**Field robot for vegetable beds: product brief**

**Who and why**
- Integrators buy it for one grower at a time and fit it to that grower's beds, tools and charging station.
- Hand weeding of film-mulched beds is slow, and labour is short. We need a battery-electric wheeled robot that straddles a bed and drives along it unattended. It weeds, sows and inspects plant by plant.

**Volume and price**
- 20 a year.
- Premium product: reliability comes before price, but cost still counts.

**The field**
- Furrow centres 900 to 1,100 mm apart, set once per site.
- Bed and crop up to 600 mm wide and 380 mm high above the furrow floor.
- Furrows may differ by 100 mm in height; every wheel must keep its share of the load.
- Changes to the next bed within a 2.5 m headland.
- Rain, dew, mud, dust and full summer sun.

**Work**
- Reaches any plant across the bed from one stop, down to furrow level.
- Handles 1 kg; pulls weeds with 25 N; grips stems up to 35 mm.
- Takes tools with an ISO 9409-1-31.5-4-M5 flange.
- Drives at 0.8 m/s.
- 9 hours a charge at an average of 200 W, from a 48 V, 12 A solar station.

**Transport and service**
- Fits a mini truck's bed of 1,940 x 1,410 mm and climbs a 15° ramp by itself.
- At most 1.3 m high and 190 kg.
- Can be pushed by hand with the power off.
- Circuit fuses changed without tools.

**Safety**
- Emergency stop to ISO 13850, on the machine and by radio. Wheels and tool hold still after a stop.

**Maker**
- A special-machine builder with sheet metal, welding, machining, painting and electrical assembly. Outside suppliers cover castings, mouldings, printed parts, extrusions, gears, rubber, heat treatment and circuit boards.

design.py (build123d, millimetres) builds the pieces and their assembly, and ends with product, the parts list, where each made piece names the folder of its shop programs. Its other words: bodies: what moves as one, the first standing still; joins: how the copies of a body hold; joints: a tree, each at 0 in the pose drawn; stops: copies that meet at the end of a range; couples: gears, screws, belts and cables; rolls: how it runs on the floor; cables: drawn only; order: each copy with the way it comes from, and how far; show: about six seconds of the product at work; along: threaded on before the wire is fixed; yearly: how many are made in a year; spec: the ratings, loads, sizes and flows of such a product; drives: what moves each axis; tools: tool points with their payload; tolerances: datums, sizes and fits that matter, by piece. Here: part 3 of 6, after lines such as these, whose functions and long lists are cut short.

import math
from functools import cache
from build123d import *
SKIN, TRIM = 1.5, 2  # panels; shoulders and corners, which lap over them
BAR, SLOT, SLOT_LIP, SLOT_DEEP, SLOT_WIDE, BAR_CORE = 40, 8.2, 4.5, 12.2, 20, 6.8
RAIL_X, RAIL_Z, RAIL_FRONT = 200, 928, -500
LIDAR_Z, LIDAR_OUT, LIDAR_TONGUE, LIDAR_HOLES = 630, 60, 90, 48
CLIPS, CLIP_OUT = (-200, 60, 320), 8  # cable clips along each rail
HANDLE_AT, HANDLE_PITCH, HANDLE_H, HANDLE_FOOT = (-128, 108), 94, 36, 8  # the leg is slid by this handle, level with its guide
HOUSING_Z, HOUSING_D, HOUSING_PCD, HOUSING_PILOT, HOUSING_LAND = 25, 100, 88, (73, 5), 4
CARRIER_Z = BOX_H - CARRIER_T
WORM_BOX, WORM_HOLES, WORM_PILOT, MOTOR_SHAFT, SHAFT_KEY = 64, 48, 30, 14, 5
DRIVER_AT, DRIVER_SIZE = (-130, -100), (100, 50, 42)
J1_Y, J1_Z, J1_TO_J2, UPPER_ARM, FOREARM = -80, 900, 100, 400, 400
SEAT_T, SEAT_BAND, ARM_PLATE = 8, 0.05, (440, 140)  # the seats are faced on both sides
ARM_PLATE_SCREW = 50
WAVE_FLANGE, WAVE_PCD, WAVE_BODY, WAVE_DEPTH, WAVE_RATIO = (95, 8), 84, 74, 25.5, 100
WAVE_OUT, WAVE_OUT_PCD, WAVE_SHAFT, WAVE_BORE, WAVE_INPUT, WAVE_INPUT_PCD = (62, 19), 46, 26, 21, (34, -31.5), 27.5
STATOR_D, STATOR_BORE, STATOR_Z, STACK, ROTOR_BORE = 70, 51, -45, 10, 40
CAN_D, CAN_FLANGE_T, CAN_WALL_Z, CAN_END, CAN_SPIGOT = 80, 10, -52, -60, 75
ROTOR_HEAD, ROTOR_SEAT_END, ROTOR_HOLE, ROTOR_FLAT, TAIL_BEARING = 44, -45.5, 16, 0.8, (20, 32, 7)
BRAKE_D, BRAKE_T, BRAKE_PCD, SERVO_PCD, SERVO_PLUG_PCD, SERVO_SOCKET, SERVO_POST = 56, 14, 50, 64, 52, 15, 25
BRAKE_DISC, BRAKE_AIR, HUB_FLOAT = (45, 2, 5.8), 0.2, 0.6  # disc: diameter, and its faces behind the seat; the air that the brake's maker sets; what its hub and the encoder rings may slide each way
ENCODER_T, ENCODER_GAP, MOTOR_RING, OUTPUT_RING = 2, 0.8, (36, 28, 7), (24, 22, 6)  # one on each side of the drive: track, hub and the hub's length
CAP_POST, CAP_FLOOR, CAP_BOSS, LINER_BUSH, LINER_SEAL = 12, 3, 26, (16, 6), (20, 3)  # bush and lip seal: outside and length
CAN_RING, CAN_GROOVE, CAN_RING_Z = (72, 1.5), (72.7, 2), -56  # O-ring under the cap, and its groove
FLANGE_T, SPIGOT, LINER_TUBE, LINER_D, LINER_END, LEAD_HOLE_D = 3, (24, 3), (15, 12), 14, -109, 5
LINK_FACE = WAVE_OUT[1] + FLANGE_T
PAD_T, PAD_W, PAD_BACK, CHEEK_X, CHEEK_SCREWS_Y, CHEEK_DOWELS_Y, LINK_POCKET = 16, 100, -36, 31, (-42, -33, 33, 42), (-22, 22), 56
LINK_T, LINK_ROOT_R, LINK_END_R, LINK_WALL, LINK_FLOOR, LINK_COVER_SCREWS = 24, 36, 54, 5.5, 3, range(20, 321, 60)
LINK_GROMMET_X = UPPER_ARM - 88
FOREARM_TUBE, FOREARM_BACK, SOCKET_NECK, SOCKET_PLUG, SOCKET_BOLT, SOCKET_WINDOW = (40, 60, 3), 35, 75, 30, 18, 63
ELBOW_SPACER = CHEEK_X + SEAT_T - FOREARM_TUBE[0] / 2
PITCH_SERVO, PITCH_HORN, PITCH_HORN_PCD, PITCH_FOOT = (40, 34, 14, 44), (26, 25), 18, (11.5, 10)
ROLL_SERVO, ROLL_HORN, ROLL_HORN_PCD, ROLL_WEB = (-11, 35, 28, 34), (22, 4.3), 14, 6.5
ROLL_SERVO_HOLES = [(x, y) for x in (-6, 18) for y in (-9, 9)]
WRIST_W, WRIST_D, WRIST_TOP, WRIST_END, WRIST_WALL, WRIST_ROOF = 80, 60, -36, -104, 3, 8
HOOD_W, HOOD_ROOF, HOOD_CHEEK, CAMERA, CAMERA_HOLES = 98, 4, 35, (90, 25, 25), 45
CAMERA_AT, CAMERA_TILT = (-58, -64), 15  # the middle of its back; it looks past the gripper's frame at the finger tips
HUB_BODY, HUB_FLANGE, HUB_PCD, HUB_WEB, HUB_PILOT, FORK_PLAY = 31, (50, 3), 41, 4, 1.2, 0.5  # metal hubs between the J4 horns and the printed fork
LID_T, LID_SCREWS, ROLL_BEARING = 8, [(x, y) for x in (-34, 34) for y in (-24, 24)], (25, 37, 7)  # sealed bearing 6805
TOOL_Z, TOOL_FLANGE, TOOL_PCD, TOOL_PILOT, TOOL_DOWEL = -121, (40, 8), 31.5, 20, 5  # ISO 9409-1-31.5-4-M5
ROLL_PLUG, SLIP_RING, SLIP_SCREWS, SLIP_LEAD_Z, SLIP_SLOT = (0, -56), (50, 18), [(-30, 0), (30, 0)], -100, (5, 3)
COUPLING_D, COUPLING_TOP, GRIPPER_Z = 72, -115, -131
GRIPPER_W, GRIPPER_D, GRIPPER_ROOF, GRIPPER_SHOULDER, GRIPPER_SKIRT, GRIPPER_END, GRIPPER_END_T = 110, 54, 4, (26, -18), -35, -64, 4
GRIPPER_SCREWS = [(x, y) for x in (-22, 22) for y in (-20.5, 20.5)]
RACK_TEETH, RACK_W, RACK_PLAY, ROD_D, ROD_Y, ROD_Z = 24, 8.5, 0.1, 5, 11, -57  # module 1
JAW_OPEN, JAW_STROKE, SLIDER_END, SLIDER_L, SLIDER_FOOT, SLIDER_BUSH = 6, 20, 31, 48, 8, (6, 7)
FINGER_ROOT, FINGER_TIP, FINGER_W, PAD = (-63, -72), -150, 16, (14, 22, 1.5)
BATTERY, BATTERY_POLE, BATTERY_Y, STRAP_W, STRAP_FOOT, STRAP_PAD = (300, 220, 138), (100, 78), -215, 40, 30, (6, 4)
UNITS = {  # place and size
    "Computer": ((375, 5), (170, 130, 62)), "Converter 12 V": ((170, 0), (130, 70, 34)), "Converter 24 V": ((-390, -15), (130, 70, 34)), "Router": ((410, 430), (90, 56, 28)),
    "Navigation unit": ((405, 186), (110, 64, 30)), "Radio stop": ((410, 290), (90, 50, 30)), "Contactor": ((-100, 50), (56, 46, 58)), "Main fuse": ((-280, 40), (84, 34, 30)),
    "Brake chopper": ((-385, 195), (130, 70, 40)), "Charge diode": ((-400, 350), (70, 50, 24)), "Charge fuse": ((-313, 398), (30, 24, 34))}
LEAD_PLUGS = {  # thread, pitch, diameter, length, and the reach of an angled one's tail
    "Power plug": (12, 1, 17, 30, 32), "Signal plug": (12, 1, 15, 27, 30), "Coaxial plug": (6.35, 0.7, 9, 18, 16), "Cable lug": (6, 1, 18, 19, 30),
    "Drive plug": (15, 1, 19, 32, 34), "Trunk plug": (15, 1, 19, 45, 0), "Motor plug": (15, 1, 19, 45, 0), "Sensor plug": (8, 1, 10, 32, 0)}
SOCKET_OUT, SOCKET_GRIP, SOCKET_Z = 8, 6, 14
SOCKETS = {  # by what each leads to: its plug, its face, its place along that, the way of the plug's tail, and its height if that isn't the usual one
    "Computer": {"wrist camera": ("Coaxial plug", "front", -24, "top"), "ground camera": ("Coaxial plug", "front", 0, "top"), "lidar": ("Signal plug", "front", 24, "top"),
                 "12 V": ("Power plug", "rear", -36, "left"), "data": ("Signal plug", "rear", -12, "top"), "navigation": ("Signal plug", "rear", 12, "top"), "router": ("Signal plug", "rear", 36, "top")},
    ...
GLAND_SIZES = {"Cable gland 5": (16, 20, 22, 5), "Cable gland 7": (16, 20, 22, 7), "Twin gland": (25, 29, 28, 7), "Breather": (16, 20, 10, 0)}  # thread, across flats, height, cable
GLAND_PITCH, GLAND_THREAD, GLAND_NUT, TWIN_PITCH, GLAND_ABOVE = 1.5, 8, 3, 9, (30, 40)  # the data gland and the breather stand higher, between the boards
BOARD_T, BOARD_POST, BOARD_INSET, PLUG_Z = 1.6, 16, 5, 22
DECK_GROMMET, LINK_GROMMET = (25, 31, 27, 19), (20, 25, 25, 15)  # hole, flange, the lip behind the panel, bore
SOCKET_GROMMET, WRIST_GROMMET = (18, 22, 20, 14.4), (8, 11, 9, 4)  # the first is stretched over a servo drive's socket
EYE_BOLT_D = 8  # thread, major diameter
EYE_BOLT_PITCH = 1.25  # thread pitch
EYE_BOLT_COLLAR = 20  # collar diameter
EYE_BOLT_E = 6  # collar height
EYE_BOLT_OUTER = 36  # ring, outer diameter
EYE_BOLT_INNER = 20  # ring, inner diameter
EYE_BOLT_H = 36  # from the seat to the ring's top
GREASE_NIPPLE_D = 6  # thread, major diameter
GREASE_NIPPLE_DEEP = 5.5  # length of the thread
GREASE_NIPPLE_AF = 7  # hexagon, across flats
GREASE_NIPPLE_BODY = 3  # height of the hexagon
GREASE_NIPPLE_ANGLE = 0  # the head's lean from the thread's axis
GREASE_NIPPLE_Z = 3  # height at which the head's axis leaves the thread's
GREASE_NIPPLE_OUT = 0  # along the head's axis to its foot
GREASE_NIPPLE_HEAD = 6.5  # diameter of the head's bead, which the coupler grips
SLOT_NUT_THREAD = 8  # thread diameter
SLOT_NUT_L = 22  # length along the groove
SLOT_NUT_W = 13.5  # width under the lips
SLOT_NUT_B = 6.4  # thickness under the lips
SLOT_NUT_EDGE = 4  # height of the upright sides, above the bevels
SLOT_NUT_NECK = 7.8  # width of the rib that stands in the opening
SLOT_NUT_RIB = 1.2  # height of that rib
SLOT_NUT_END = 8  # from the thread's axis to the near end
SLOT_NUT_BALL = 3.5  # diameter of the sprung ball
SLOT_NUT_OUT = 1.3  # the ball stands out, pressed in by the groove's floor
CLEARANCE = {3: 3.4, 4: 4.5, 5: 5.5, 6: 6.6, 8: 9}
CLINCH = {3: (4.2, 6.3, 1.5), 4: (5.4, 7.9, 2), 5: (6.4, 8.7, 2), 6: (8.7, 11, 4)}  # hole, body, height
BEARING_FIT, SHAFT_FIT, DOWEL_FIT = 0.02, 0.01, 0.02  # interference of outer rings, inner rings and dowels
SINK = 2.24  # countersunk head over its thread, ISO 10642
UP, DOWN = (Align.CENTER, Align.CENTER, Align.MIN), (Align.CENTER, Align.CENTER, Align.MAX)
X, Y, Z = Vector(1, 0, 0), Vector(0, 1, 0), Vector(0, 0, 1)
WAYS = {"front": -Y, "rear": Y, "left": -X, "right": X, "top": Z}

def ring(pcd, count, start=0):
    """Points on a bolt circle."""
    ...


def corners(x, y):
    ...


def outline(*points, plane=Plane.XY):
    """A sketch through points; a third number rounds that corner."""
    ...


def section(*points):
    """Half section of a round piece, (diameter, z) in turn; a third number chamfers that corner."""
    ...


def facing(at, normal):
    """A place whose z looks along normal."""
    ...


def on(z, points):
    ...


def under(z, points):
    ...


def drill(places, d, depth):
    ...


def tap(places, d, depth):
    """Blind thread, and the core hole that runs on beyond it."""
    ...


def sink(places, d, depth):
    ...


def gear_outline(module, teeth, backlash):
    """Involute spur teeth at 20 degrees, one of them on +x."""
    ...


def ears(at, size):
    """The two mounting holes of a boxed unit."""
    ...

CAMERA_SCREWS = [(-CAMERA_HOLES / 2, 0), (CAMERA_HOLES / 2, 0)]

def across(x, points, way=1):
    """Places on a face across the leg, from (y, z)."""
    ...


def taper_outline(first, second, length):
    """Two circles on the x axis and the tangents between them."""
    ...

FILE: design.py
def make_steering_motor():
    """Right-angle gearmotor: its output face lies on z = 0, the shaft toward +z, the motor toward -y."""
    tall = CARRIER_Z - HOUSING_Z - 2
    with BuildPart() as motor:
        Box(WORM_BOX, WORM_BOX, tall, align=DOWN)
        fillet(motor.edges().filter_by(Axis.Z), 4)
        with Locations((0, 0, -tall)):
            Cylinder(WORM_PILOT / 2 - 0.02, 3, align=DOWN)
        with Locations(facing((-14, -WORM_BOX / 2 + 5, -tall / 2), -Y)):
            Cylinder(27, 72, align=UP)
            Cylinder(22, 84, align=UP)
        drill(on(0, [(0, 0)]), 18, 20)
        drill(under(-tall, corners(WORM_HOLES / 2, WORM_HOLES / 2)), 5, 10)
    return motor.part


# Arm: the joint module of J1, J2 and J3

CAN_FACE, BOARD_Z = -SEAT_T, CAN_END - SERVO_POST
MOTOR_RING_Z, OUTPUT_RING_Z = BOARD_Z + ENCODER_GAP + ENCODER_T, BOARD_Z - BOARD_T - ENCODER_GAP
ROTOR_TAIL, FLAT_Z, ROTOR_TURN = MOTOR_RING_Z + HUB_FLOAT, CAN_END + 1, 30  # so turned, the ring's set screw looks out between two standoffs
CAP_END = BOARD_Z - BOARD_T - CAP_POST - CAP_FLOOR
LINER_SEAL_Z, SOCKET_END = CAP_END + CAP_FLOOR - LINER_BUSH[1], CAP_END - 10.5
MOTOR_RING_SCREW = facing((TAIL_BEARING[0] / 2 - ROTOR_FLAT + 4, 0, MOTOR_RING_Z + MOTOR_RING[2] / 2), X)
OUTPUT_RING_SCREW = facing((-OUTPUT_RING[1] / 2, 0, OUTPUT_RING_Z - ENCODER_T - OUTPUT_RING[2] / 2), -X)
WAVE_SCREWS, OUTPUT_SCREWS = ring(WAVE_PCD, 12, 15), ring(WAVE_OUT_PCD, 8, 22.5)
BRAKE_SCREWS, SERVO_SCREWS, ROTOR_SCREWS, LEAD_HOLE = ring(BRAKE_PCD, 3, 60), ring(SERVO_PCD, 3), ring(WAVE_INPUT_PCD, 3, 60), (0, 31)
SERVO_PLUGS = ring(SERVO_PLUG_PCD, 3, 60)[::2]


def make_reducer_housing():
    with BuildPart() as case:
        revolve(section((WAVE_SHAFT + 0.9, -WAVE_DEPTH), (WAVE_BODY - 0.02, -WAVE_DEPTH, 0.8), (WAVE_BODY - 0.02, 0), (WAVE_FLANGE[0], 0), (WAVE_FLANGE[0], WAVE_FLANGE[1]), (WAVE_BODY, WAVE_FLANGE[1]),
                        (WAVE_BODY, WAVE_OUT[1] - 1, 0.8), (WAVE_OUT[0] + 0.9, WAVE_OUT[1] - 1), (WAVE_OUT[0] + 0.9, 2), (WAVE_SHAFT + 0.9, 2)), Axis.Z)
        drill(on(WAVE_FLANGE[1], WAVE_SCREWS), 3.5, WAVE_FLANGE[1])
    return case.part


def make_reducer_output():
    d, z = WAVE_OUT
    with BuildPart() as disc:
        revolve(section((WAVE_SHAFT + 0.9, 2.3), (d, 2.3, 0.5), (d, z, 0.5), (WAVE_SHAFT + 5, z), (WAVE_SHAFT + 5, z - 1), (WAVE_SHAFT + 0.9, z - 1)), Axis.Z)
        drill(on(z, OUTPUT_SCREWS), 4, 6)
    return disc.part


def make_reducer_input():
    d, z = WAVE_INPUT
    with BuildPart() as shaft:
        revolve(section((WAVE_BORE, z), (d - 0.02, z, 0.3), (d - 0.02, -WAVE_DEPTH - 0.4), (WAVE_SHAFT, -WAVE_DEPTH - 0.4), (WAVE_SHAFT, WAVE_OUT[1] + 1, 0.5), (WAVE_BORE, WAVE_OUT[1] + 1)), Axis.Z)
        drill(under(z, ROTOR_SCREWS), 3, 4.6)
    return shaft.part


def make_motor_housing():
    back, bore, (floor, wide) = CAN_FACE - CAN_FLANGE_T, STATOR_D + 0.05, CAN_GROOVE
    groove = [(CAN_SPIGOT, CAN_RING_Z + wide / 2), (floor, CAN_RING_Z + wide / 2), (floor, CAN_RING_Z - wide / 2), (CAN_SPIGOT, CAN_RING_Z - wide / 2)]
    with BuildPart() as can:
        revolve(section((WAVE_BODY, CAN_FACE, 0.5), (WAVE_FLANGE[0], CAN_FACE, 0.5), (WAVE_FLANGE[0], back, 0.5), (CAN_D, back), (CAN_D, CAN_WALL_Z), (CAN_SPIGOT, CAN_WALL_Z), *groove, (CAN_SPIGOT, CAN_END, 0.5),
                        (TAIL_BEARING[1] - 3, CAN_END), (TAIL_BEARING[1] - 3, CAN_END + 1), (TAIL_BEARING[1] + 0.02, CAN_END + 1), (TAIL_BEARING[1] + 0.02, CAN_WALL_Z, 0.3), (STATOR_D - 2.5, CAN_WALL_Z), (STATOR_D - 2.5, STATOR_Z),
                        (bore, STATOR_Z), (bore, -WAVE_DEPTH - 1, 0.5), (WAVE_BODY, -WAVE_DEPTH - 1)), Axis.Z)
        drill(on(CAN_FACE, WAVE_SCREWS), 3, CAN_FLANGE_T)
        drill(under(CAN_END, BRAKE_SCREWS + SERVO_SCREWS), 3, CAN_WALL_Z - CAN_END)
        drill(under(CAN_END, [LEAD_HOLE]), LEAD_HOLE_D, CAN_WALL_Z - CAN_END)
    return can.part


def make_rotor_shaft():
    socket, floor = WAVE_INPUT
    seat, tail = ROTOR_BORE - 0.04, TAIL_BEARING[0] + SHAFT_FIT
    with BuildPart() as shaft:
        revolve(section((socket, floor + 4, 0.3), (ROTOR_HEAD, floor + 4, 0.5), (ROTOR_HEAD, STATOR_Z + STACK), (seat, STATOR_Z + STACK), (seat, ROTOR_SEAT_END, 0.3), (tail, ROTOR_SEAT_END),
                        (tail, ROTOR_TAIL, 0.4), (ROTOR_HOLE, ROTOR_TAIL), (ROTOR_HOLE, floor), (socket, floor)), Axis.Z)
        drill(on(floor, ROTOR_SCREWS), CLEARANCE[3], floor - ROTOR_SEAT_END)
        with Locations((tail / 2 - ROTOR_FLAT, 0, FLAT_Z)):  # flat for the brake's hub and the encoder ring's set screw
            Box(2, tail, FLAT_Z - ROTOR_TAIL, align=(Align.MIN, Align.CENTER, Align.MAX), mode=Mode.SUBTRACT)
    return shaft.part


def make_output_flange():
    d, z = WAVE_OUT
    pilot, spigot = WAVE_SHAFT + 4.97, SPIGOT[0] - 0.03
    with BuildPart() as flange:
        revolve(section((WAVE_SHAFT + 2, z - 0.8), (pilot, z - 0.8, 0.3), (pilot, z), (d, z, 0.3), (d, LINK_FACE, 0.3), (spigot, LINK_FACE), (spigot, LINK_FACE + SPIGOT[1], 0.5),
                        (LINER_D + 0.05, LINK_FACE + SPIGOT[1], 0.3), (LINER_D + 0.05, z + 1.5), (WAVE_SHAFT + 2, z + 1.5)), Axis.Z)
        drill(on(LINK_FACE, OUTPUT_SCREWS), CLEARANCE[4], FLANGE_T)
    return flange.part


def make_tube(bore, d, start, end):
    with BuildPart() as tube:
        revolve(section((bore, start), (d, start), (d, end), (bore, end)), Axis.Z)
    return tube.part


def make_bore_liner():
    """One shoulder stops in the output flange, and the other stands back from the output encoder's ring; the tail runs in the cap's bush and seal."""
    (d, bore), top, seat, tail = LINER_TUBE, LINK_FACE + SPIGOT[1], WAVE_OUT[1] + 1.5, OUTPUT_RING_Z + 2 * HUB_FLOAT
    with BuildPart() as liner:
        revolve(section((bore, LINER_END), (LINER_D, LINER_END, 0.5), (LINER_D, tail), (d, tail), (d, seat), (LINER_D, seat), (LINER_D, top, 0.3), (bore, top)), Axis.Z)
    return liner.part


def make_joint_cap():
    """Its bores are turned in line, so that it centres the liner's tail on the motor housing."""
    skirt, rim, floor, seal = CAN_SPIGOT + 0.1, CAN_WALL_Z - 0.5, CAP_END + CAP_FLOOR, LINER_SEAL[0]
    end = LINER_SEAL_Z - LINER_SEAL[1] - 0.4
    with BuildPart() as cap:
        revolve(section((skirt, rim, 0.8), (CAN_D, rim, 0.3), (CAN_D, CAP_END, 1.5), (CAP_BOSS, CAP_END), (CAP_BOSS, end, 0.5), (seal, end, 0.4), (seal, LINER_SEAL_Z),
                        (LINER_BUSH[0], LINER_SEAL_Z, 0.3), (LINER_BUSH[0], floor), (skirt, floor)), Axis.Z)
        drill(under(CAP_END, SERVO_SCREWS), CLEARANCE[3], CAP_FLOOR)
        drill(under(CAP_END, SERVO_PLUGS), SOCKET_GROMMET[0], CAP_FLOOR)
    return cap.part


def make_liner_seal():
    """Drawn as sold: its rubber shell is larger than the seat, and its lip smaller than the liner."""
    d, wide, lip = LINER_SEAL[0] + 0.3, LINER_SEAL[1], LINER_D - 0.6
    with BuildPart() as seal:
        revolve(section((LINER_D + 2, 0), (d, 0, 0.3), (d, -wide), (d - 2.3, -wide), (d - 2.3, -1), (LINER_D + 3, -1), (LINER_D + 1.4, -2.7), (lip, -2.4), (lip, -1.8)), Axis.Z)
    return seal.part


def make_motor_ring():
    """It slides on the rotor shaft, clear of its end, and is locked where a feeler sets it."""
    (d, hub, long), bore, back, face = MOTOR_RING, TAIL_BEARING[0] + 0.05, MOTOR_RING_Z, MOTOR_RING_Z - ENCODER_T
    with BuildPart() as track:
        revolve(section((ROTOR_HOLE + 1, face), (d, face), (d, back), (hub, back), (hub, back + long), (bore, back + long, 0.3), (bore, back), (ROTOR_HOLE + 1, back)), Axis.Z)
        drill([MOTOR_RING_SCREW * Pos(0, 0, 1)], 3, 6)
    return track.part


def make_output_ring():
    (d, hub, long), bore, back = OUTPUT_RING, LINER_D + 0.03, OUTPUT_RING_Z - ENCODER_T
    with BuildPart() as track:
        revolve(section((bore, OUTPUT_RING_Z), (d, OUTPUT_RING_Z), (d, back), (hub, back), (hub, back - long), (bore, back - long)), Axis.Z)
        drill([OUTPUT_RING_SCREW], 3, 6)
    return track.part


def make_stator():
    with BuildPart() as stator:
        revolve(section((STATOR_BORE, STATOR_Z), (STATOR_D, STATOR_Z), (STATOR_D, STATOR_Z + STACK), (STATOR_BORE, STATOR_Z + STACK)), Axis.Z)
        revolve(section((STATOR_BORE + 2, STATOR_Z - 4.5, 1.5), (STATOR_D - 5, STATOR_Z - 4.5, 1.5), (STATOR_D - 5, STATOR_Z + STACK + 4.5, 1.5), (STATOR_BORE + 2, STATOR_Z + STACK + 4.5, 1.5)), Axis.Z)
    return stator.part


def make_brake():
    """It has a back plate of its own, so that its air gap is its maker's, whatever it is screwed to."""
    (disc, front, back), bore = BRAKE_DISC, 27
    room = [(bore, CAN_END - back - BRAKE_AIR), (disc + 1, CAN_END - back - BRAKE_AIR), (disc + 1, CAN_END - front + BRAKE_AIR), (bore, CAN_END - front + BRAKE_AIR)]
    with BuildPart() as brake:
        revolve(section((bore, CAN_END), (BRAKE_D, CAN_END), (BRAKE_D, CAN_END - BRAKE_T, 0.5), (bore, CAN_END - BRAKE_T), *room), Axis.Z)
        drill(on(CAN_END, BRAKE_SCREWS), 3.2, BRAKE_T)
    return brake.part

def make_brake_disc():
    """The brake holds it in place; its hub slides on the shaft's flat, clear of the tail bearing and the encoder ring."""
    (d, front, back), start, end = BRAKE_DISC, FLAT_Z - HUB_FLOAT, MOTOR_RING_Z + MOTOR_RING[2] + HUB_FLOAT
    with BuildPart() as disc:
        revolve(section((0, start), (23, start), (23, CAN_END - front), (d, CAN_END - front), (d, CAN_END - back), (26, CAN_END - back), (26, end), (0, end)), Axis.Z)
        with BuildSketch(Plane.XY.offset(start)):
            Circle(TAIL_BEARING[0] / 2 + 0.03)
            with Locations((TAIL_BEARING[0] / 2 - ROTOR_FLAT + 0.02, 0)):
                Rectangle(2, TAIL_BEARING[0], align=(Align.MIN, Align.CENTER), mode=Mode.SUBTRACT)
        extrude(amount=end - start, mode=Mode.SUBTRACT)
    return disc.part


def make_servo_drive():
    """It reads the motor's ring on its front and the output's ring on its back."""
    bore = LINER_TUBE[0] + 2
    with BuildPart() as drive:
        revolve(section((bore, BOARD_Z), (CAN_SPIGOT - 2, BOARD_Z), (CAN_SPIGOT - 2, BOARD_Z - BOARD_T), (bore, BOARD_Z - BOARD_T)), Axis.Z)
        with Locations((0, 0, BOARD_Z - BOARD_T)):
            with PolarLocations(24, 6, 130, 100, endpoint=True):  # bridge transistors
                Box(6, 5, 1.2, align=DOWN)
            with Locations(*SERVO_PLUGS):  # sockets, in and out
                Cylinder(SERVO_SOCKET / 2, BOARD_Z - BOARD_T - SOCKET_END, align=DOWN)
            with Locations((20, 0)):
                Box(10, 10, 1.5, align=DOWN)
        drill(on(BOARD_Z, SERVO_SCREWS), 3.2, BOARD_T)
    return drive.part


# Arm: links

def joint_seat(place):
    """Bore and screw holes for a reducer; place lies on its seat."""
    drill([place], WAVE_BODY, SEAT_T)
    drill([place * p for p in on(0, WAVE_SCREWS)], CLEARANCE[3], SEAT_T)


def output_holes(place, depth):
    """Pilot and screw holes for an output flange; place looks out of the face that meets it."""
    drill([place], SPIGOT[0], depth)
    drill([place * p for p in on(0, OUTPUT_SCREWS)], CLEARANCE[4], depth)


def make_arm_plate():
    """Its seat lies on z = 0."""
    with BuildPart() as plate:
        with BuildSketch():
            RectangleRounded(*ARM_PLATE, 10)
            with Locations((-122, 0), (122, 0)):
                RectangleRounded(90, 80, 15, mode=Mode.SUBTRACT)
        extrude(amount=-SEAT_T)
        joint_seat(Pos())
        drill(on(0, corners(RAIL_X, ARM_PLATE_SCREW)), CLEARANCE[8], SEAT_T)
    return plate.part


def make_turret_pad():
    """Its face toward J1 lies on z = 0."""
    with BuildPart() as pad:
        extrude(outline((CHEEK_X, -PAD_W / 2), (CHEEK_X, PAD_W / 2), (5, PAD_W / 2, 10), (PAD_BACK, 22, 15), (PAD_BACK, -22, 15), (5, -PAD_W / 2, 10)), PAD_T, dir=-Z)
        drill(under(-PAD_T, [(0, 0)]), LINK_POCKET, PAD_T - SEAT_T)
        output_holes(Pos(), SEAT_T)
        tap(across(CHEEK_X, [(y, -PAD_T / 2) for y in CHEEK_SCREWS_Y]), 5, 13)
        drill(across(CHEEK_X, [(y, -PAD_T / 2) for y in CHEEK_DOWELS_Y]), 5 - DOWEL_FIT, 8)
    return pad.part


def make_turret_cheek():
    """J2's seat lies on z = 0, and y points up."""
    top = J1_TO_J2 - LINK_FACE
    with BuildPart() as cheek:
        extrude(outline((-PAD_W / 2, top), (-PAD_W / 2, -PAD_W / 2, PAD_W / 2 - 1), (PAD_W / 2, -PAD_W / 2, PAD_W / 2 - 1), (PAD_W / 2, top)), SEAT_T, dir=-Z)
        joint_seat(Pos())
        drill(on(0, [(y, top - PAD_T / 2) for y in CHEEK_SCREWS_Y]), CLEARANCE[5], SEAT_T)
        drill(on(0, [(y, top - PAD_T / 2) for y in CHEEK_DOWELS_Y]), 5 + DOWEL_FIT, SEAT_T)
    return cheek.part


def link_cover_screws():
    lean = math.asin((LINK_END_R - LINK_ROOT_R) / UPPER_ARM)
    return [(x, way * ((LINK_ROOT_R - LINK_WALL / 2) / math.cos(lean) + x * math.tan(lean))) for x in LINK_COVER_SCREWS for way in (-1, 1)]


def make_upper_arm():
    """J2 at the origin, J3 on +x; both joints meet the face z = 0."""
    with BuildPart() as link:
        extrude(taper_outline(LINK_ROOT_R, LINK_END_R, UPPER_ARM), LINK_T, dir=Z)
        extrude(Pos(0, 0, SEAT_T) * taper_outline(LINK_ROOT_R - LINK_WALL, LINK_END_R - LINK_WALL, UPPER_ARM), LINK_T, dir=Z, mode=Mode.SUBTRACT)
        extrude(Pos(70, 0, LINK_FLOOR) * taper_outline(LINK_ROOT_R - 5, LINK_END_R - 13, UPPER_ARM - 170), LINK_T, dir=Z, mode=Mode.SUBTRACT)
        output_holes(facing((0, 0, 0), -Z), SEAT_T)
        joint_seat(facing((UPPER_ARM, 0, 0), -Z))
        tap(on(LINK_T, link_cover_screws()), 3, 8)
    return link.part


def make_upper_arm_cover():
    with BuildPart() as cover:
        with BuildSketch():
            add(taper_outline(LINK_ROOT_R, LINK_END_R, UPPER_ARM))
            with Locations((UPPER_ARM, 0)):
                Circle(LINK_END_R - LINK_WALL, mode=Mode.SUBTRACT)
                with Locations((-20, 0)):
                    Rectangle(2 * LINK_END_R, 3 * LINK_END_R, align=(Align.MIN, Align.CENTER), mode=Mode.SUBTRACT)
        extrude(amount=SKIN)
        drill(on(SKIN, [(LINK_GROMMET_X, 0)]), LINK_GROMMET[0], SKIN)
        drill(on(SKIN, link_cover_screws()), CLEARANCE[3], SKIN)
    return cover.part


def make_elbow_spacer():
    with BuildPart() as spacer:
        revolve(section((SPIGOT[0], 0, 0.5), (FOREARM_TUBE[1], 0, 0.5), (FOREARM_TUBE[1], ELBOW_SPACER, 0.5), (SPIGOT[0] - 0.05, ELBOW_SPACER), (SPIGOT[0] - 0.05, ELBOW_SPACER + 2.5, 0.5),
                        (ROTOR_HOLE, ELBOW_SPACER + 2.5, 0.5), (ROTOR_HOLE, SPIGOT[1] + 1), (SPIGOT[0], SPIGOT[1] + 1)), Axis.Z)
        drill(on(ELBOW_SPACER, OUTPUT_SCREWS), CLEARANCE[4], ELBOW_SPACER)
    return spacer.part


def socket_bolts(top):
    return across(FOREARM_TUBE[0] / 2, [(way * SOCKET_BOLT, top + SOCKET_NECK + SOCKET_PLUG / 2) for way in (-1, 1)])


def make_forearm():
    """J3 at the origin along x, the wrist toward -z."""
    wide, deep, wall = FOREARM_TUBE
    with BuildPart() as tube:
        with BuildSketch(Plane.XY.offset(FOREARM_BACK)):
            Rectangle(wide, deep)
            Rectangle(wide - 2 * wall, deep - 2 * wall, mode=Mode.SUBTRACT)
        extrude(amount=SOCKET_NECK - FOREARM - FOREARM_BACK)
        output_holes(facing((wide / 2, 0, 0), X), wall)
        drill([facing((-wide / 2, 0, 0), -X) * p for p in on(0, OUTPUT_SCREWS)], 8, wall)
        drill(socket_bolts(-FOREARM), CLEARANCE[4], wide)
    return tube.part


def make_wrist_socket():
    """J4 at the origin."""
    wide, deep, wall = FOREARM_TUBE
    foot, plug = PITCH_SERVO[3], (wide - 2 * wall - 0.4, deep - 2 * wall - 0.4)
    with BuildPart() as socket:
        extrude(outline((-PITCH_SERVO[1] / 2, foot), (PITCH_SERVO[1] / 2, foot), (deep / 2, SOCKET_NECK), (-deep / 2, SOCKET_NECK), plane=Plane.YZ), wide / 2, both=True)
        with BuildSketch(Plane.XY.offset(SOCKET_NECK)):
            RectangleRounded(*plug, 1)
        extrude(amount=SOCKET_PLUG)
        chamfer(socket.faces().sort_by(Axis.Z)[-1].edges(), 0.8)
        with Locations((0, 0, foot + 6)):
            Box(plug[0] - 4, 28, SOCKET_NECK, align=UP, mode=Mode.SUBTRACT)
        drill(on(foot + 6, corners(*PITCH_FOOT)), CLEARANCE[3], 6)
        drill(socket_bolts(0), CLEARANCE[4], wide)
        drill(on(foot + 6, [(0, 0)]), 14, 6)
        drill(across(wide / 2, [(0, SOCKET_WINDOW)]), 13, wide / 2)
    return socket.part


def make_pitch_servo():
    wide, deep, nose, foot = PITCH_SERVO
    with BuildPart() as case:
        with Locations((0, 0, foot)):
            Box(wide, deep, nose + foot, align=DOWN)
        chamfer(case.edges().filter_by(Axis.X).group_by(Axis.Z)[0], 4)
        drill([facing((wide / 2, 0, 0), X)], 12.4, wide)
        drill(on(foot, corners(*PITCH_FOOT)), 3, 6)
    return case.part


def make_pitch_horns():
    """Output and idler of the servo, along z."""
    d, out = PITCH_HORN
    inner = PITCH_SERVO[0] / 2 + 0.2
    with BuildPart() as horns:
        revolve(section((0, -out), (d, -out, 0.4), (d, -inner), (12, -inner), (12, inner), (d, inner), (d, out, 0.4), (0, out)), Axis.Z)
        drill(on(out, ring(PITCH_HORN_PCD, 4, 45)) + under(-out, ring(PITCH_HORN_PCD, 4, 45)), 3, out - inner)
    return horns.part


def make_roll_servo():
    """Its back lies on z = 0, the horn toward -z."""
    near, far, deep, tall = ROLL_SERVO
    with BuildPart() as case:
        with Locations(((near + far) / 2, 0, 0)):
            Box(far - near, deep, tall, align=DOWN)
        chamfer(case.edges().filter_by(Axis.Z), 2)
        drill(under(-tall, [(0, 0)]), 10.4, 12)
        drill(on(0, ROLL_SERVO_HOLES), 3, 6)
    return case.part


def make_roll_horn():
    face, end = -ROLL_SERVO[3], -ROLL_SERVO[3] - ROLL_HORN[1]
    with BuildPart() as horn:
        revolve(section((0, end), (ROLL_HORN[0], end, 0.3), (ROLL_HORN[0], face - 0.2), (10, face - 0.2), (10, face + 11.8), (0, face + 11.8)), Axis.Z)
        drill(under(end, ring(ROLL_HORN_PCD, 4)), 3, ROLL_HORN[1] - 0.2)
    return horn.part


CAMERA_SEAT = Pos(0, *CAMERA_AT) * Rot(CAMERA_TILT, 0, 0)
CAMERA_PLUG = tuple((CAMERA_SEAT * Pos(0, 0, -CAMERA[2] / 2)).position)[1:]
HUB_SEAT, HUB_SCREWS = WRIST_W / 2 - HUB_FLANGE[1], ring(HUB_PCD, 4)
ROLL_FACE = WRIST_TOP - WRIST_ROOF - ROLL_SERVO[3] - ROLL_HORN[1]


def make_wrist_housing():
    half, inner, lip = WRIST_D / 2, PITCH_HORN[1] + FORK_PLAY, -CAMERA[1] / 2 - 1
    front, back = lip - WRIST_WALL, 32
    visor = [(back, 0), (back, HOOD_ROOF), (front, HOOD_ROOF, 3), (front, -CAMERA[2]), (lip, -CAMERA[2]), (lip, 0)]
    cheek = [(back, 0), (front, 0), (front, -CAMERA[2]), (lip + 3, -HOOD_CHEEK, 1), (back - 6, -CAMERA[2] + 4)]
    with BuildPart() as wrist:
        with BuildSketch(Plane.YZ):
            Circle(half)
            Rectangle(WRIST_D, -WRIST_END, align=(Align.CENTER, Align.MAX))
        extrude(amount=WRIST_W / 2, both=True)
        fillet([e for f in wrist.faces().filter_by(Plane.YZ) for e in f.edges() if e.center().Z > WRIST_END + 1], 4)
        with Locations((0, 0, WRIST_TOP)):  # fork over the servo
            Box(2 * inner, WRIST_D, WRIST_D - WRIST_TOP, align=UP, mode=Mode.SUBTRACT)
        chamfer([e for e in wrist.edges().filter_by(GeomType.CIRCLE) if abs(abs(e.center().X) - inner) < 0.01], 1)
        extrude(CAMERA_SEAT * outline(*visor, plane=Plane.YZ), HOOD_W / 2, both=True)  # the camera's visor, open below, and its pointed cheeks
        for way in (-1, 1):
            extrude(CAMERA_SEAT * outline(*cheek, plane=Plane.YZ.offset(way * HOOD_W / 2)), WRIST_WALL, dir=-way * X)
        with BuildSketch(Plane.XY.offset(WRIST_END)):  # room for the roll servo
            RectangleRounded(WRIST_W - 2 * WRIST_WALL, WRIST_D - 2 * WRIST_WALL, 2)
            with Locations(*LID_SCREWS):
                Rectangle(9, 9, mode=Mode.SUBTRACT)
        extrude(amount=WRIST_TOP - WRIST_ROOF - WRIST_END, mode=Mode.SUBTRACT)
        for way in (-1, 1):
            drill(across(way * WRIST_W / 2, [(0, 0)], way), HUB_FLANGE[0] + 0.5, HUB_FLANGE[1])
            drill(across(way * WRIST_W / 2, [(0, 0)], way), HUB_BODY + 0.4, WRIST_W / 2)
            drill(across(way * HUB_SEAT, HUB_SCREWS, way), 4, 6.5)
        sink(on(WRIST_TOP, ROLL_SERVO_HOLES), 3, WRIST_ROOF)
        drill([CAMERA_SEAT * p for p in on(HOOD_ROOF, CAMERA_SCREWS)], CLEARANCE[3], HOOD_ROOF)
        drill(across(WRIST_W / 2, [ROLL_PLUG]), WRIST_GROMMET[0], WRIST_WALL)
        drill(across(HOOD_W / 2, [CAMERA_PLUG]), 10, WRIST_WALL)  # the camera's coaxial plug, 9 across, goes in through it
        drill(under(WRIST_END, LID_SCREWS), 2.3, 12)
    return wrist.part


def make_horn_hub():
    """Centred on a horn of the J4 servo, whose face lies on z = 0, and screwed to it metal on metal; its flange takes the torque into the fork on a wide circle."""
    pilot, (d, thick), face, recess = PITCH_HORN[0] + 0.04, HUB_FLANGE, WRIST_W / 2 - PITCH_HORN[1], PITCH_HORN_PCD + 7
    with BuildPart() as hub:
        revolve(section((10, 0), (pilot, 0), (pilot, -HUB_PILOT, 0.3), (HUB_BODY, -HUB_PILOT, 0.5), (HUB_BODY, face - thick), (d, face - thick, 0.3), (d, face, 0.5), (recess, face, 0.5), (recess, HUB_WEB), (10, HUB_WEB)), Axis.Z)
        drill(on(HUB_WEB, ring(PITCH_HORN_PCD, 4, 45)), CLEARANCE[3], HUB_WEB)
        sink(on(face, HUB_SCREWS), 3, thick)
    return hub.part


def make_wrist_lid():
    """Its upper face lies on z = 0."""
    with BuildPart() as lid:
        with BuildSketch():
            RectangleRounded(WRIST_W, WRIST_D, 4)
        extrude(amount=-LID_T)
        drill(on(0, [(0, 0)]), ROLL_BEARING[1] - BEARING_FIT, ROLL_BEARING[2])
        drill(on(0, [(0, 0)]), ROLL_BEARING[1] - 4, LID_T)
        drill(on(0, LID_SCREWS), CLEARANCE[3], LID_T)
        drill(on(0, SLIP_SCREWS), 3, LID_T)
    return lid.part


def make_slip_ring():
    """Its foot lies on z = 0."""
    with BuildPart() as stator:
        Cylinder(SLIP_RING[0] / 2, SLIP_RING[1], align=UP)
        with BuildSketch():
            SlotCenterToCenter(2 * SLIP_SCREWS[1][0], 8)
        extrude(amount=3)
        drill(on(SLIP_RING[1], [(0, 0)]), 34.2, SLIP_RING[1])
        drill(on(3, SLIP_SCREWS), CLEARANCE[3], 3)
    return stator.part


def make_tool_flange():
    d, thick = TOOL_FLANGE
    neck = ROLL_BEARING[0] + SHAFT_FIT
    with BuildPart() as flange:
        revolve(section((0, ROLL_FACE), (neck, ROLL_FACE, 0.5), (neck, TOOL_Z + thick), (d - 0.03, TOOL_Z + thick, 0.3), (d - 0.03, TOOL_Z, 0.5), (TOOL_PILOT, TOOL_Z, 0.5), (TOOL_PILOT, ROLL_FACE - ROLL_WEB), (0, ROLL_FACE - ROLL_WEB)), Axis.Z)
        drill(on(ROLL_FACE, ring(ROLL_HORN_PCD, 4, 45)), CLEARANCE[3], ROLL_WEB)
        drill(under(TOOL_Z, ring(TOOL_PCD, 4, 45)), 5, thick)
        drill(under(TOOL_Z, [(TOOL_PCD / 2, 0)]), TOOL_DOWEL - DOWEL_FIT, thick)
        with BuildSketch(Plane.XZ.offset(SLIP_SLOT[1] - neck / 2)):  # the slip ring's leads lie in this slot, under its rotor, and drop into the bore
            with Locations((0, ROLL_FACE)):
                SlotCenterToCenter(2 * (ROLL_FACE - SLIP_LEAD_Z), SLIP_SLOT[0], rotation=90)
        extrude(amount=-SLIP_SLOT[1], mode=Mode.SUBTRACT)
    return flange.part


def make_tool_coupling():
    with BuildPart() as coupling:
        revolve(section((TOOL_FLANGE[0], COUPLING_TOP, 0.5), (COUPLING_D, COUPLING_TOP, 2), (COUPLING_D, GRIPPER_Z, 0.5), (12, GRIPPER_Z), (12, TOOL_Z), (TOOL_FLANGE[0], TOOL_Z)), Axis.Z)
        sink(under(GRIPPER_Z, ring(TOOL_PCD, 4, 45)), 5, TOOL_Z - GRIPPER_Z)
        drill(under(GRIPPER_Z, [(TOOL_PCD / 2, 0)]), TOOL_DOWEL + 0.2, TOOL_Z - GRIPPER_Z)
        tap(under(GRIPPER_Z, GRIPPER_SCREWS), 3, 8)
    return coupling.part


# Gripper; its origin lies on the coupling's face

PINION_Z = -GRIPPER_ROOF - ROLL_SERVO[3] - ROLL_HORN[1]
RACK_R = RACK_TEETH / 2
SLIDER_BUSHES = across(SLIDER_END, [(ROD_Y, ROD_Z)]) + across(SLIDER_END - SLIDER_L, [(ROD_Y, ROD_Z)], -1)  # bonded in on the rod, which lines them up


def make_gripper_frame():
    half, (crest, drop), inner = GRIPPER_W / 2, GRIPPER_SHOULDER, GRIPPER_W / 2 - GRIPPER_END_T
    with BuildPart() as frame:
        side = [(crest, 0), (half, drop, 3), (half, GRIPPER_END, 2), (inner, GRIPPER_END), (inner, GRIPPER_SKIRT)]
        extrude(outline(*side, *[(-p[0], *p[1:]) for p in side[::-1]], plane=Plane.XZ), GRIPPER_D / 2, both=True)
        room = [(36, -GRIPPER_ROOF - 7), (inner, drop - 2), (inner, GRIPPER_END)]
        extrude(outline(*room, *[(-x, z) for x, z in room[::-1]], plane=Plane.XZ), GRIPPER_D / 2 - 3, both=True, mode=Mode.SUBTRACT)
        with Locations((0, 0, -GRIPPER_ROOF)):
            Box(2 * ROLL_SERVO[1] + 2, GRIPPER_D - 6, -GRIPPER_SKIRT, align=DOWN, mode=Mode.SUBTRACT)
        for way in (-1, 1):
            with Locations((way * 41, 0, 0)):  # windows in the shoulders
                Box(16, GRIPPER_D - 14, -GRIPPER_SKIRT, align=DOWN, mode=Mode.SUBTRACT)
            extrude(outline((-13, 0), (0, -17), (13, 0), plane=Plane.XZ.offset(way * GRIPPER_D / 2)), 4, both=True, mode=Mode.SUBTRACT)  # V notch
            extrude(outline((way * 12, -22), (way * 24, -8), (way * 40, -22), plane=Plane.XZ), GRIPPER_D, both=True, mode=Mode.SUBTRACT)
        sink(on(0, ROLL_SERVO_HOLES), 3, GRIPPER_ROOF)
        drill(on(0, GRIPPER_SCREWS), CLEARANCE[3], GRIPPER_ROOF)
        drill(on(0, [(0, 0)]), 10, GRIPPER_ROOF)
        drill(across(half, [(-ROD_Y, ROD_Z), (ROD_Y, ROD_Z)]), ROD_D + 0.1, GRIPPER_W)
    return frame.part


def make_gripper_pinion():
    with BuildPart() as pinion:
        extrude(gear_outline(1, RACK_TEETH, RACK_PLAY), RACK_W, dir=-Z)
        sink(under(-RACK_W, ring(ROLL_HORN_PCD, 2)), 3, RACK_W)
    return pinion.part


def make_guide_rod():
    with BuildPart() as rod:
        revolve(section((0, 0), (ROD_D, 0, 0.4), (ROD_D, GRIPPER_W, 0.4), (0, GRIPPER_W)), Axis.Z)
    return rod.part


def make_finger():
    """One piece with its slider and rack, drawn shut; it opens toward +x. With the pads touching, its sleeve is still 6 short of the other finger's foot."""
    seat, (root, heel), back, top = PAD[2], FINGER_ROOT, RACK_R + 5, ROD_Z + 5
    half = [(FINGER_W - 1, root), (FINGER_W - 1, heel - 4), (5.5, heel - 28, 20), (5, FINGER_TIP + 30, 5), (FINGER_W / 2, FINGER_TIP + 24, 3), (FINGER_W / 2, FINGER_TIP - 1)]
    gaps = [(k * math.pi + side * (math.pi / 4 + 0.1 + lean * math.tan(math.radians(20))), RACK_R - lean) for k in range(-7, 2) for side, lean in ((-1, 1), (-1, -1.25), (1, -1.25), (1, 1))]
    with BuildPart() as finger:
        extrude(outline((SLIDER_END, root), (SLIDER_END, heel), (21, heel, 4), (14.5, heel - 22, 30), (9, FINGER_TIP + 28, 10), (9.5, FINGER_TIP + 20, 5), (7, FINGER_TIP, 2), (seat, FINGER_TIP),
                        (seat, FINGER_TIP + 25), (4.5, heel - 22, 30), (3, root), plane=Plane.XZ), FINGER_W, both=True)
        extrude(outline(*half, *[(-p[0], *p[1:]) for p in half[::-1]], plane=Plane.YZ), SLIDER_END, dir=X, mode=Mode.INTERSECT)
        with Locations((SLIDER_END - SLIDER_L / 2, ROD_Y, ROD_Z)):  # long sleeve on one rod
            Box(SLIDER_L, 2 * (back - ROD_Y), 10)
        with Locations((SLIDER_END - SLIDER_FOOT / 2, 0, top - 0.5)):  # foot, with an eye on the other
            Box(SLIDER_FOOT, 2 * back, top - 0.5 - heel, align=DOWN)
        extrude(outline((gaps[0][0] - 1, back), (gaps[0][0] - 1, RACK_R - 1), *gaps, (gaps[-1][0] + 1, RACK_R - 1), (gaps[-1][0] + 1, back), plane=Plane.XY.offset(top)), PINION_Z - top - 0.5, dir=Z)
        drill(across(SLIDER_END, [(-ROD_Y, ROD_Z), (ROD_Y, ROD_Z)]), ROD_D + 0.4, SLIDER_L)
        drill(SLIDER_BUSHES, SLIDER_BUSH[0] + 0.2, SLIDER_BUSH[1])
    return finger.part


def make_finger_pad():
    with BuildPart() as pad:
        with BuildSketch():
            RectangleRounded(*PAD[:2], 2)
        extrude(amount=PAD[2])
    return pad.part


# Standard parts and bought units

SOCKET = {3: 2.5, 4: 3, 5: 4, 6: 5, 8: 6}
CAP_HEAD = {3: 5.5, 4: 7, 5: 8.5, 6: 10, 8: 13}
LOCKED = {  # screws that turn, shake or hold a setting, and are put in with thread lock
    "Pivot screw": ("Cap", 8, 16), "Track stop": ("Cap", 8, 10), "Steering stop": ("Cap", 8, 10), "Steering stop post": ("Cap", 6, 12), "Pinion set screw": ("Set", 4, 6), "Crown screw": ("Cap", 8, 25),
    "Axle screw": ("Cap", 8, 20), "Wheel pulley screw": ("Cap", 5, 35), "Motor pulley screw": ("Button", 5, 20), "Gearhead screw": ("Countersunk", 5, 12), "Motor plate screw": ("Button", 5, 12),
    "Jack screw": ("Set", 4, 20), "Cowl screw": ("Cap", 4, 10), "Cover screw": ("Button", 4, 10), "Rotor screw": ("Cap", 3, 18), "Output screw": ("Cap", 4, 16), "Elbow screw": ("Cap", 4, 30),
    "Cross bar screw": ("Cap", 8, 55), "Post screw": ("Cap", 8, 65), "Track bar screw": ("Cap", 8, 70), "Shear plate screw": ("Cap", 8, 16), "Pivot block screw": ("Cap", 8, 25),
    "Encoder set screw": ("Set", 3, 4), "Joint cap screw": ("Button", 3, 8), "Horn screw": ("Cap", 3, 8), "Hub screw": ("Countersunk", 3, 8)}
HIGH_TENSILE = ("Output screw", "Elbow screw", "Horn screw")  # class 12.9, zinc flake coated; all others are stainless A2-70
SCREW_NORM = {"Cap": "ISO4762", "Button": "ISO7380", "Countersunk": "ISO10642", "Set": "ISO4026"}


def make_screw(kind, d, length):
    tip, dome = [(d, -length, 0.1 * d), (0, -length)], 1.9 * d if d < 6 else 1.75 * d
    head = {"Cap": [(0, d), (CAP_HEAD[d], d, 0.1 * d), (CAP_HEAD[d], 0), (d, 0)], "Countersunk": [(0, 0), (SINK * d, 0), (d, (1 - SINK) * d / 2)], "Set": [(0, 0), (d, 0, 0.1 * d)],
            "Button": [(0, 0.55 * d), (0.8 * d, 0.55 * d), (0.8 * dome, 0.35 * d), (dome, 0.1 * d), (dome, 0), (d, 0)]}[kind]
    with BuildPart() as screw:
        revolve(section(*head, *tip), Axis.Z)
        with BuildSketch(Plane.XY.offset(head[0][1])):
            RegularPolygon((SOCKET[d] if kind == "Cap" else 0.6 * d) / 2, 6, major_radius=False)
        extrude(amount=-0.4 * d, mode=Mode.SUBTRACT)
    return screw.part


def make_tapping_screw(length):
    with BuildPart() as screw:
        revolve(section((0, 2.4), (3.6, 2.4), (5.5, 1.4), (5.5, 0), (2.9, 0), (2.9, 2.3 - length), (0.6, -length), (0, -length)), Axis.Z)
    return screw.part


def make_nut(d, flats, high):
    with BuildPart() as nut:
        with BuildSketch():
            RegularPolygon(flats / 2, 6, major_radius=False)
            Circle(d / 2, mode=Mode.SUBTRACT)
        extrude(amount=high)
    return nut.part


def make_clinch_nut(d):
    shank, body, high = CLINCH[d]
    with BuildPart() as nut:
        revolve(section((d, -0.9), (shank, -0.9), (shank, 0), (body, 0), (body, high), (d, high)), Axis.Z)
    return nut.part


def make_standoff(d, flats, length, stud):
    with BuildPart() as post:
        with BuildSketch():
            RegularPolygon(flats / 2, 6, major_radius=False)
        extrude(amount=length)
        Cylinder(d / 2, stud, align=DOWN)
        drill([Pos(0, 0, length)], d, min(2.4 * d, length - 2))
    return post.part


def make_dowel(d, length):
    with BuildPart() as pin:
        revolve(section((0, 0), (d, 0, 0.1 * d), (d, length, 0.1 * d), (0, length)), Axis.Z)
    return pin.part


def make_slot_nut_nut():
    low = SLOT_NUT_W / 2 - (SLOT_NUT_B - SLOT_NUT_EDGE)  # half the width of the underside, between 45 degree bevels
    with BuildPart() as nut:
        with BuildSketch(Plane.YZ.offset(-SLOT_NUT_END)):
            with BuildLine():
                Polyline((-SLOT_NUT_W / 2, 0), (-SLOT_NUT_W / 2, -SLOT_NUT_EDGE), (-low, -SLOT_NUT_B), (low, -SLOT_NUT_B), (SLOT_NUT_W / 2, -SLOT_NUT_EDGE), (SLOT_NUT_W / 2, 0),
                         (SLOT_NUT_NECK / 2, 0), (SLOT_NUT_NECK / 2, SLOT_NUT_RIB), (-SLOT_NUT_NECK / 2, SLOT_NUT_RIB), (-SLOT_NUT_NECK / 2, 0), close=True)
            make_face()
        extrude(amount=SLOT_NUT_L)
        with Locations((SLOT_NUT_L - SLOT_NUT_END - SLOT_NUT_BALL / 2 - 0.6, 0, SLOT_NUT_BALL / 2 - SLOT_NUT_B - SLOT_NUT_OUT)):
            Sphere(SLOT_NUT_BALL / 2)  # the sprung ball, which presses on the groove's floor
        Cylinder(SLOT_NUT_THREAD / 2, 4 * SLOT_NUT_B, mode=Mode.SUBTRACT)
    return nut.part


def make_inner_ring(bore, od, wide):
    return make_tube(bore, bore + 0.32 * (od - bore), 0, wide)


def make_outer_ring(bore, od, wide):
    shield, race = bore + 0.32 * (od - bore) + 0.1, od - 0.3 * (od - bore)
    with BuildPart() as outer:
        revolve(section((race, 0), (od, 0, 0.3), (od, wide, 0.3), (race, wide), (race, wide - 0.3), (shield, wide - 0.3), (shield, 0.3), (race, 0.3)), Axis.Z)
    return outer.part


def make_buffer(d, high, stud, length):
    with BuildPart() as buffer:
        revolve(section((0, high), (d, high, 0.3), (d, 0), (stud, 0), (stud, -length, 0.4), (0, -length)), Axis.Z)
    return buffer.part


def make_grommet(hole, flange, lip, bore, panel):
    with BuildPart() as grommet:
        revolve(section((bore, 2, 0.5), (flange, 2, 0.8), (flange, 0), (hole, 0), (hole, -panel), (lip, -panel), (lip, -panel - 2, 0.8), (bore, -panel - 2, 0.5)), Axis.Z)
    return grommet.part


def make_o_ring(bore, cord):
    with BuildPart() as seal:
        Torus((bore + cord) / 2, cord / 2)
    return seal.part


def make_cable_clip():
    """Its foot lies in a profile's slot, under z = 0; the cable runs along x."""
    half = [(7, -SLOT_LIP - 2.5), (7, -SLOT_LIP), (4, -SLOT_LIP), (4, 0), (7, 0), (7, CLIP_OUT + 6, 5)]
    with BuildPart() as clip:
        extrude(outline(*half, *[(-p[0], *p[1:]) for p in half[::-1]], plane=Plane.YZ), 4, both=True)
        drill(across(4, [(0, CLIP_OUT)]), 7.2, 8)
    return clip.part


def make_tube_plug():
    wide, deep, wall = FOREARM_TUBE
    with BuildPart() as plug:
        Box(wide, deep, 3, align=UP)
        Box(wide - 2 * wall - 2, deep - 2 * wall - 2, 8, align=DOWN)
        with Locations((0, 0, -2.5), (0, 0, -5), (0, 0, -7.5)):  # ribs, drawn as the tube bends them
            Box(wide - 2 * wall + 0.06, deep - 2 * wall + 0.06, 1)
        Box(wide - 4 * wall, deep - 4 * wall, 8, align=DOWN, mode=Mode.SUBTRACT)
    return plug.part


def make_insert():
    return make_tube(3, 4, -4, 0)


def make_hole_plug():
    wall = FOREARM_TUBE[2]
    with BuildPart() as plug:
        revolve(section((0, 1.5), (11, 1.5, 0.6), (11, 0), (8, 0), (8, -wall), (9, -wall), (7, -wall - 2.5), (0, -wall - 2.5)), Axis.Z)
    return plug.part


def make_eye_bolt(length):
    wire = (EYE_BOLT_OUTER - EYE_BOLT_INNER) / 2
    middle = EYE_BOLT_H - EYE_BOLT_OUTER / 2
    with BuildPart() as bolt:
        Cylinder(EYE_BOLT_D / 2, length, align=(Align.CENTER, Align.CENTER, Align.MAX))
        chamfer(bolt.faces().sort_by(Axis.Z)[0].edges(), EYE_BOLT_PITCH * 0.6)
        # the collar rises as a cone into the ring
        Cylinder(EYE_BOLT_COLLAR / 2, 0.45 * EYE_BOLT_E, align=(Align.CENTER, Align.CENTER, Align.MIN))
        with Locations((0, 0, 0.45 * EYE_BOLT_E)):
            Cone(0.49 * EYE_BOLT_COLLAR, 0.28 * wire, 0.55 * EYE_BOLT_E, align=(Align.CENTER, Align.CENTER, Align.MIN))
        with Locations(Location((0, 0, middle), (90, 0, 0))):
            Torus(EYE_BOLT_OUTER / 2 - wire / 2, wire / 2)
    return bolt.part


def make_thumb_screw():
    with BuildPart() as screw:
        revolve(section((0, 9.5), (16, 9.5, 0.4), (16, 6, 0.4), (8, 6), (8, 0), (4, 0), (4, -10, 0.4), (0, -10)), Axis.Z)
    return screw.part


def make_grease_nipple_nipple():
    lean = math.radians(GREASE_NIPPLE_ANGLE)
    along = (math.sin(lean), 0, math.cos(lean))
    with BuildPart() as nipple:
        Cylinder(GREASE_NIPPLE_D / 2, GREASE_NIPPLE_DEEP, align=(Align.CENTER, Align.CENTER, Align.MAX))
        chamfer(nipple.edges().group_by(Axis.Z)[0], 0.6)
        with BuildSketch():
            RegularPolygon(GREASE_NIPPLE_AF / 2, 6, major_radius=False, rotation=30)  # a flat faces +x
        extrude(amount=GREASE_NIPPLE_BODY)
        with BuildSketch(Plane(origin=(0, 0, GREASE_NIPPLE_Z), x_dir=(along[2], 0, -along[0]), z_dir=(0, -1, 0))):  # half the head
            f = GREASE_NIPPLE_OUT
            Polygon((0, 0), (3, 0), (3, f), (2.45, f + 1.4), (2.45, f + 2.8), (GREASE_NIPPLE_HEAD / 2, f + 3.8), (GREASE_NIPPLE_HEAD / 2, f + 4.9), (1.6, f + 7.5), (0, f + 7.5), align=None)
        revolve(axis=Axis((0, 0, GREASE_NIPPLE_Z), along))
        with Locations(Plane(origin=(0, 0, GREASE_NIPPLE_Z), x_dir=(along[2], 0, -along[0]), z_dir=along).offset(GREASE_NIPPLE_OUT + 7.5)):
            Cylinder(1, 1, mode=Mode.SUBTRACT)
            with Locations((0, 0, -0.9)):
                Sphere(0.9)  # the ball that closes it
        with Locations((0, 0, -GREASE_NIPPLE_DEEP)):
            Cylinder(1.25, GREASE_NIPPLE_DEEP + GREASE_NIPPLE_Z, align=(Align.CENTER, Align.CENTER, Align.MIN), mode=Mode.SUBTRACT)
    return nipple.part


def make_handle():
    out, inner, feet = HANDLE_PITCH / 2 + 9, HANDLE_PITCH / 2 - 9, [(-HANDLE_PITCH / 2, 0), (HANDLE_PITCH / 2, 0)]
    half = [(inner, HANDLE_H - 10, 8), (inner, 0), (out, 0), (out, HANDLE_H, 14)]
    with BuildPart() as handle:
        extrude(outline(*half, *[(-p[0], *p[1:]) for p in half[::-1]], plane=Plane.XZ), 10, both=True)
        drill(on(HANDLE_H, feet), 11, HANDLE_H - HANDLE_FOOT)
        drill(on(HANDLE_H, feet), CLEARANCE[6], HANDLE_H)
    return handle.part


def unit_size(name):
    return UNITS[name][1] if name in UNITS else DRIVER_SIZE


def socket_place(name, lead):
    """Mouth of a boxed unit's socket or stud, with x along the tail of its plug."""
    _, face, x, tail, *high = SOCKETS[name][lead]
    way, (_, deep, top) = WAYS[face], unit_size(name)
    return Plane(Vector(x, way.Y * deep / 2, top if way.Z else sum(high) or SOCKET_Z) + way * SOCKET_OUT, x_dir=WAYS[tail], z_dir=way).location


def make_plug(kind):
    """Its socket's mouth lies on z = 0, and an angled one's tail points along x; the contacts are left out"""
    thread, _, d, long, tail = LEAD_PLUGS[kind]
    end = long - SOCKET_GRIP
    with BuildPart() as plug:
        revolve(section((d, -SOCKET_GRIP, 0.5), (d, 3, 0.5), (d - 1.5, 3), (d - 1.5, end, 1), (0, end), (0, -SOCKET_GRIP)), Axis.Z)
        if tail:
            with Locations(facing((0, 0, end - d / 2), X)):
                Cylinder(0.38 * d, tail, align=UP)
        drill(under(-SOCKET_GRIP, [(0, 0)]), thread, SOCKET_GRIP + 1)
    return plug.part

def make_gland(kind):
    """Its seal lies on z = 0, and its thread points to -z."""
    thread, flats, high, lead = GLAND_SIZES[kind]
    with BuildPart() as gland:
        revolve(section((0, -GLAND_THREAD), (thread, -GLAND_THREAD, 0.8), (thread, 0), (flats - 1, 0), (flats - 1, high, 2), (0, high)), Axis.Z)
        with BuildSketch():
            RegularPolygon(flats / 2, 6, major_radius=False)
        extrude(amount=4)
        if lead:
            drill(on(high, [(0, way * TWIN_PITCH / 2) for way in (-1, 1)] if kind == "Twin gland" else [(0, 0)]), lead + 0.1, high + GLAND_THREAD)
    return gland.part


def make_blind_standoff():
    """Pressed in from below, flush and shut."""
    with BuildPart() as post:
        Cylinder(CLINCH[3][0] / 2, BOARD_POST, align=UP)
        drill([Pos(0, 0, BOARD_POST)], 3, 8)
    return post.part


def make_unit(name):
    """A sealed electric unit with two mounting ears, threaded sockets, and fins if it is large."""
    size = unit_size(name)
    with BuildPart() as unit:
        Box(*size, align=UP)
        fillet(unit.edges().filter_by(Axis.Z), 3)
        with BuildSketch():
            SlotCenterToCenter(size[0] + 12, 14)
        extrude(amount=4)
        drill(on(4, ears((0, 0), size)), CLEARANCE[4], 4)
        for lead, (kind, *_) in SOCKETS[name].items():
            with Locations(socket_place(name, lead)):
                Cylinder(LEAD_PLUGS[kind][0] / 2, SOCKET_OUT, align=DOWN)
        if size[0] > 120:
            with Locations((0, 0, size[2])), GridLocations(12, 1, size[0] // 12 - 1, 1):
                Box(7, size[1], 8, align=DOWN, mode=Mode.SUBTRACT)
    return unit.part


def make_battery():
    with BuildPart() as pack:
        Box(*BATTERY, align=UP)
        fillet(pack.edges().filter_by(Axis.Z), 10)
        chamfer(pack.faces().sort_by(Axis.Z)[-1].edges(), 3)
        with Locations(*[facing((way * BATTERY_POLE[0], BATTERY[1] / 2, BATTERY_POLE[1]), Y) for way in (-1, 1)]):
            Cylinder(11, 12, align=UP)
    return pack.part


def make_camera():
    """Its back lies on z = 0, and it looks down."""
    with BuildPart() as camera:
        with BuildSketch():
            SlotOverall(*CAMERA[:2])
        extrude(amount=-CAMERA[2])
        drill(under(-CAMERA[2], [(-30, 0), (-10, 0), (18, 0), (32, 0)]), 9, 1)
        drill(on(0, CAMERA_SCREWS), 3, 5)
    return camera.part


def make_lidar():
    """Hung by its base, on z = 0."""
    with BuildPart() as lidar:
        Box(65, 65, 34, align=DOWN)
        fillet(lidar.edges().filter_by(Axis.Z), 6)
        with Locations((0, 0, -36)):
            Sphere(24)
        drill(on(0, corners(LIDAR_HOLES / 2, LIDAR_HOLES / 2)), 4, 7)
    return lidar.part
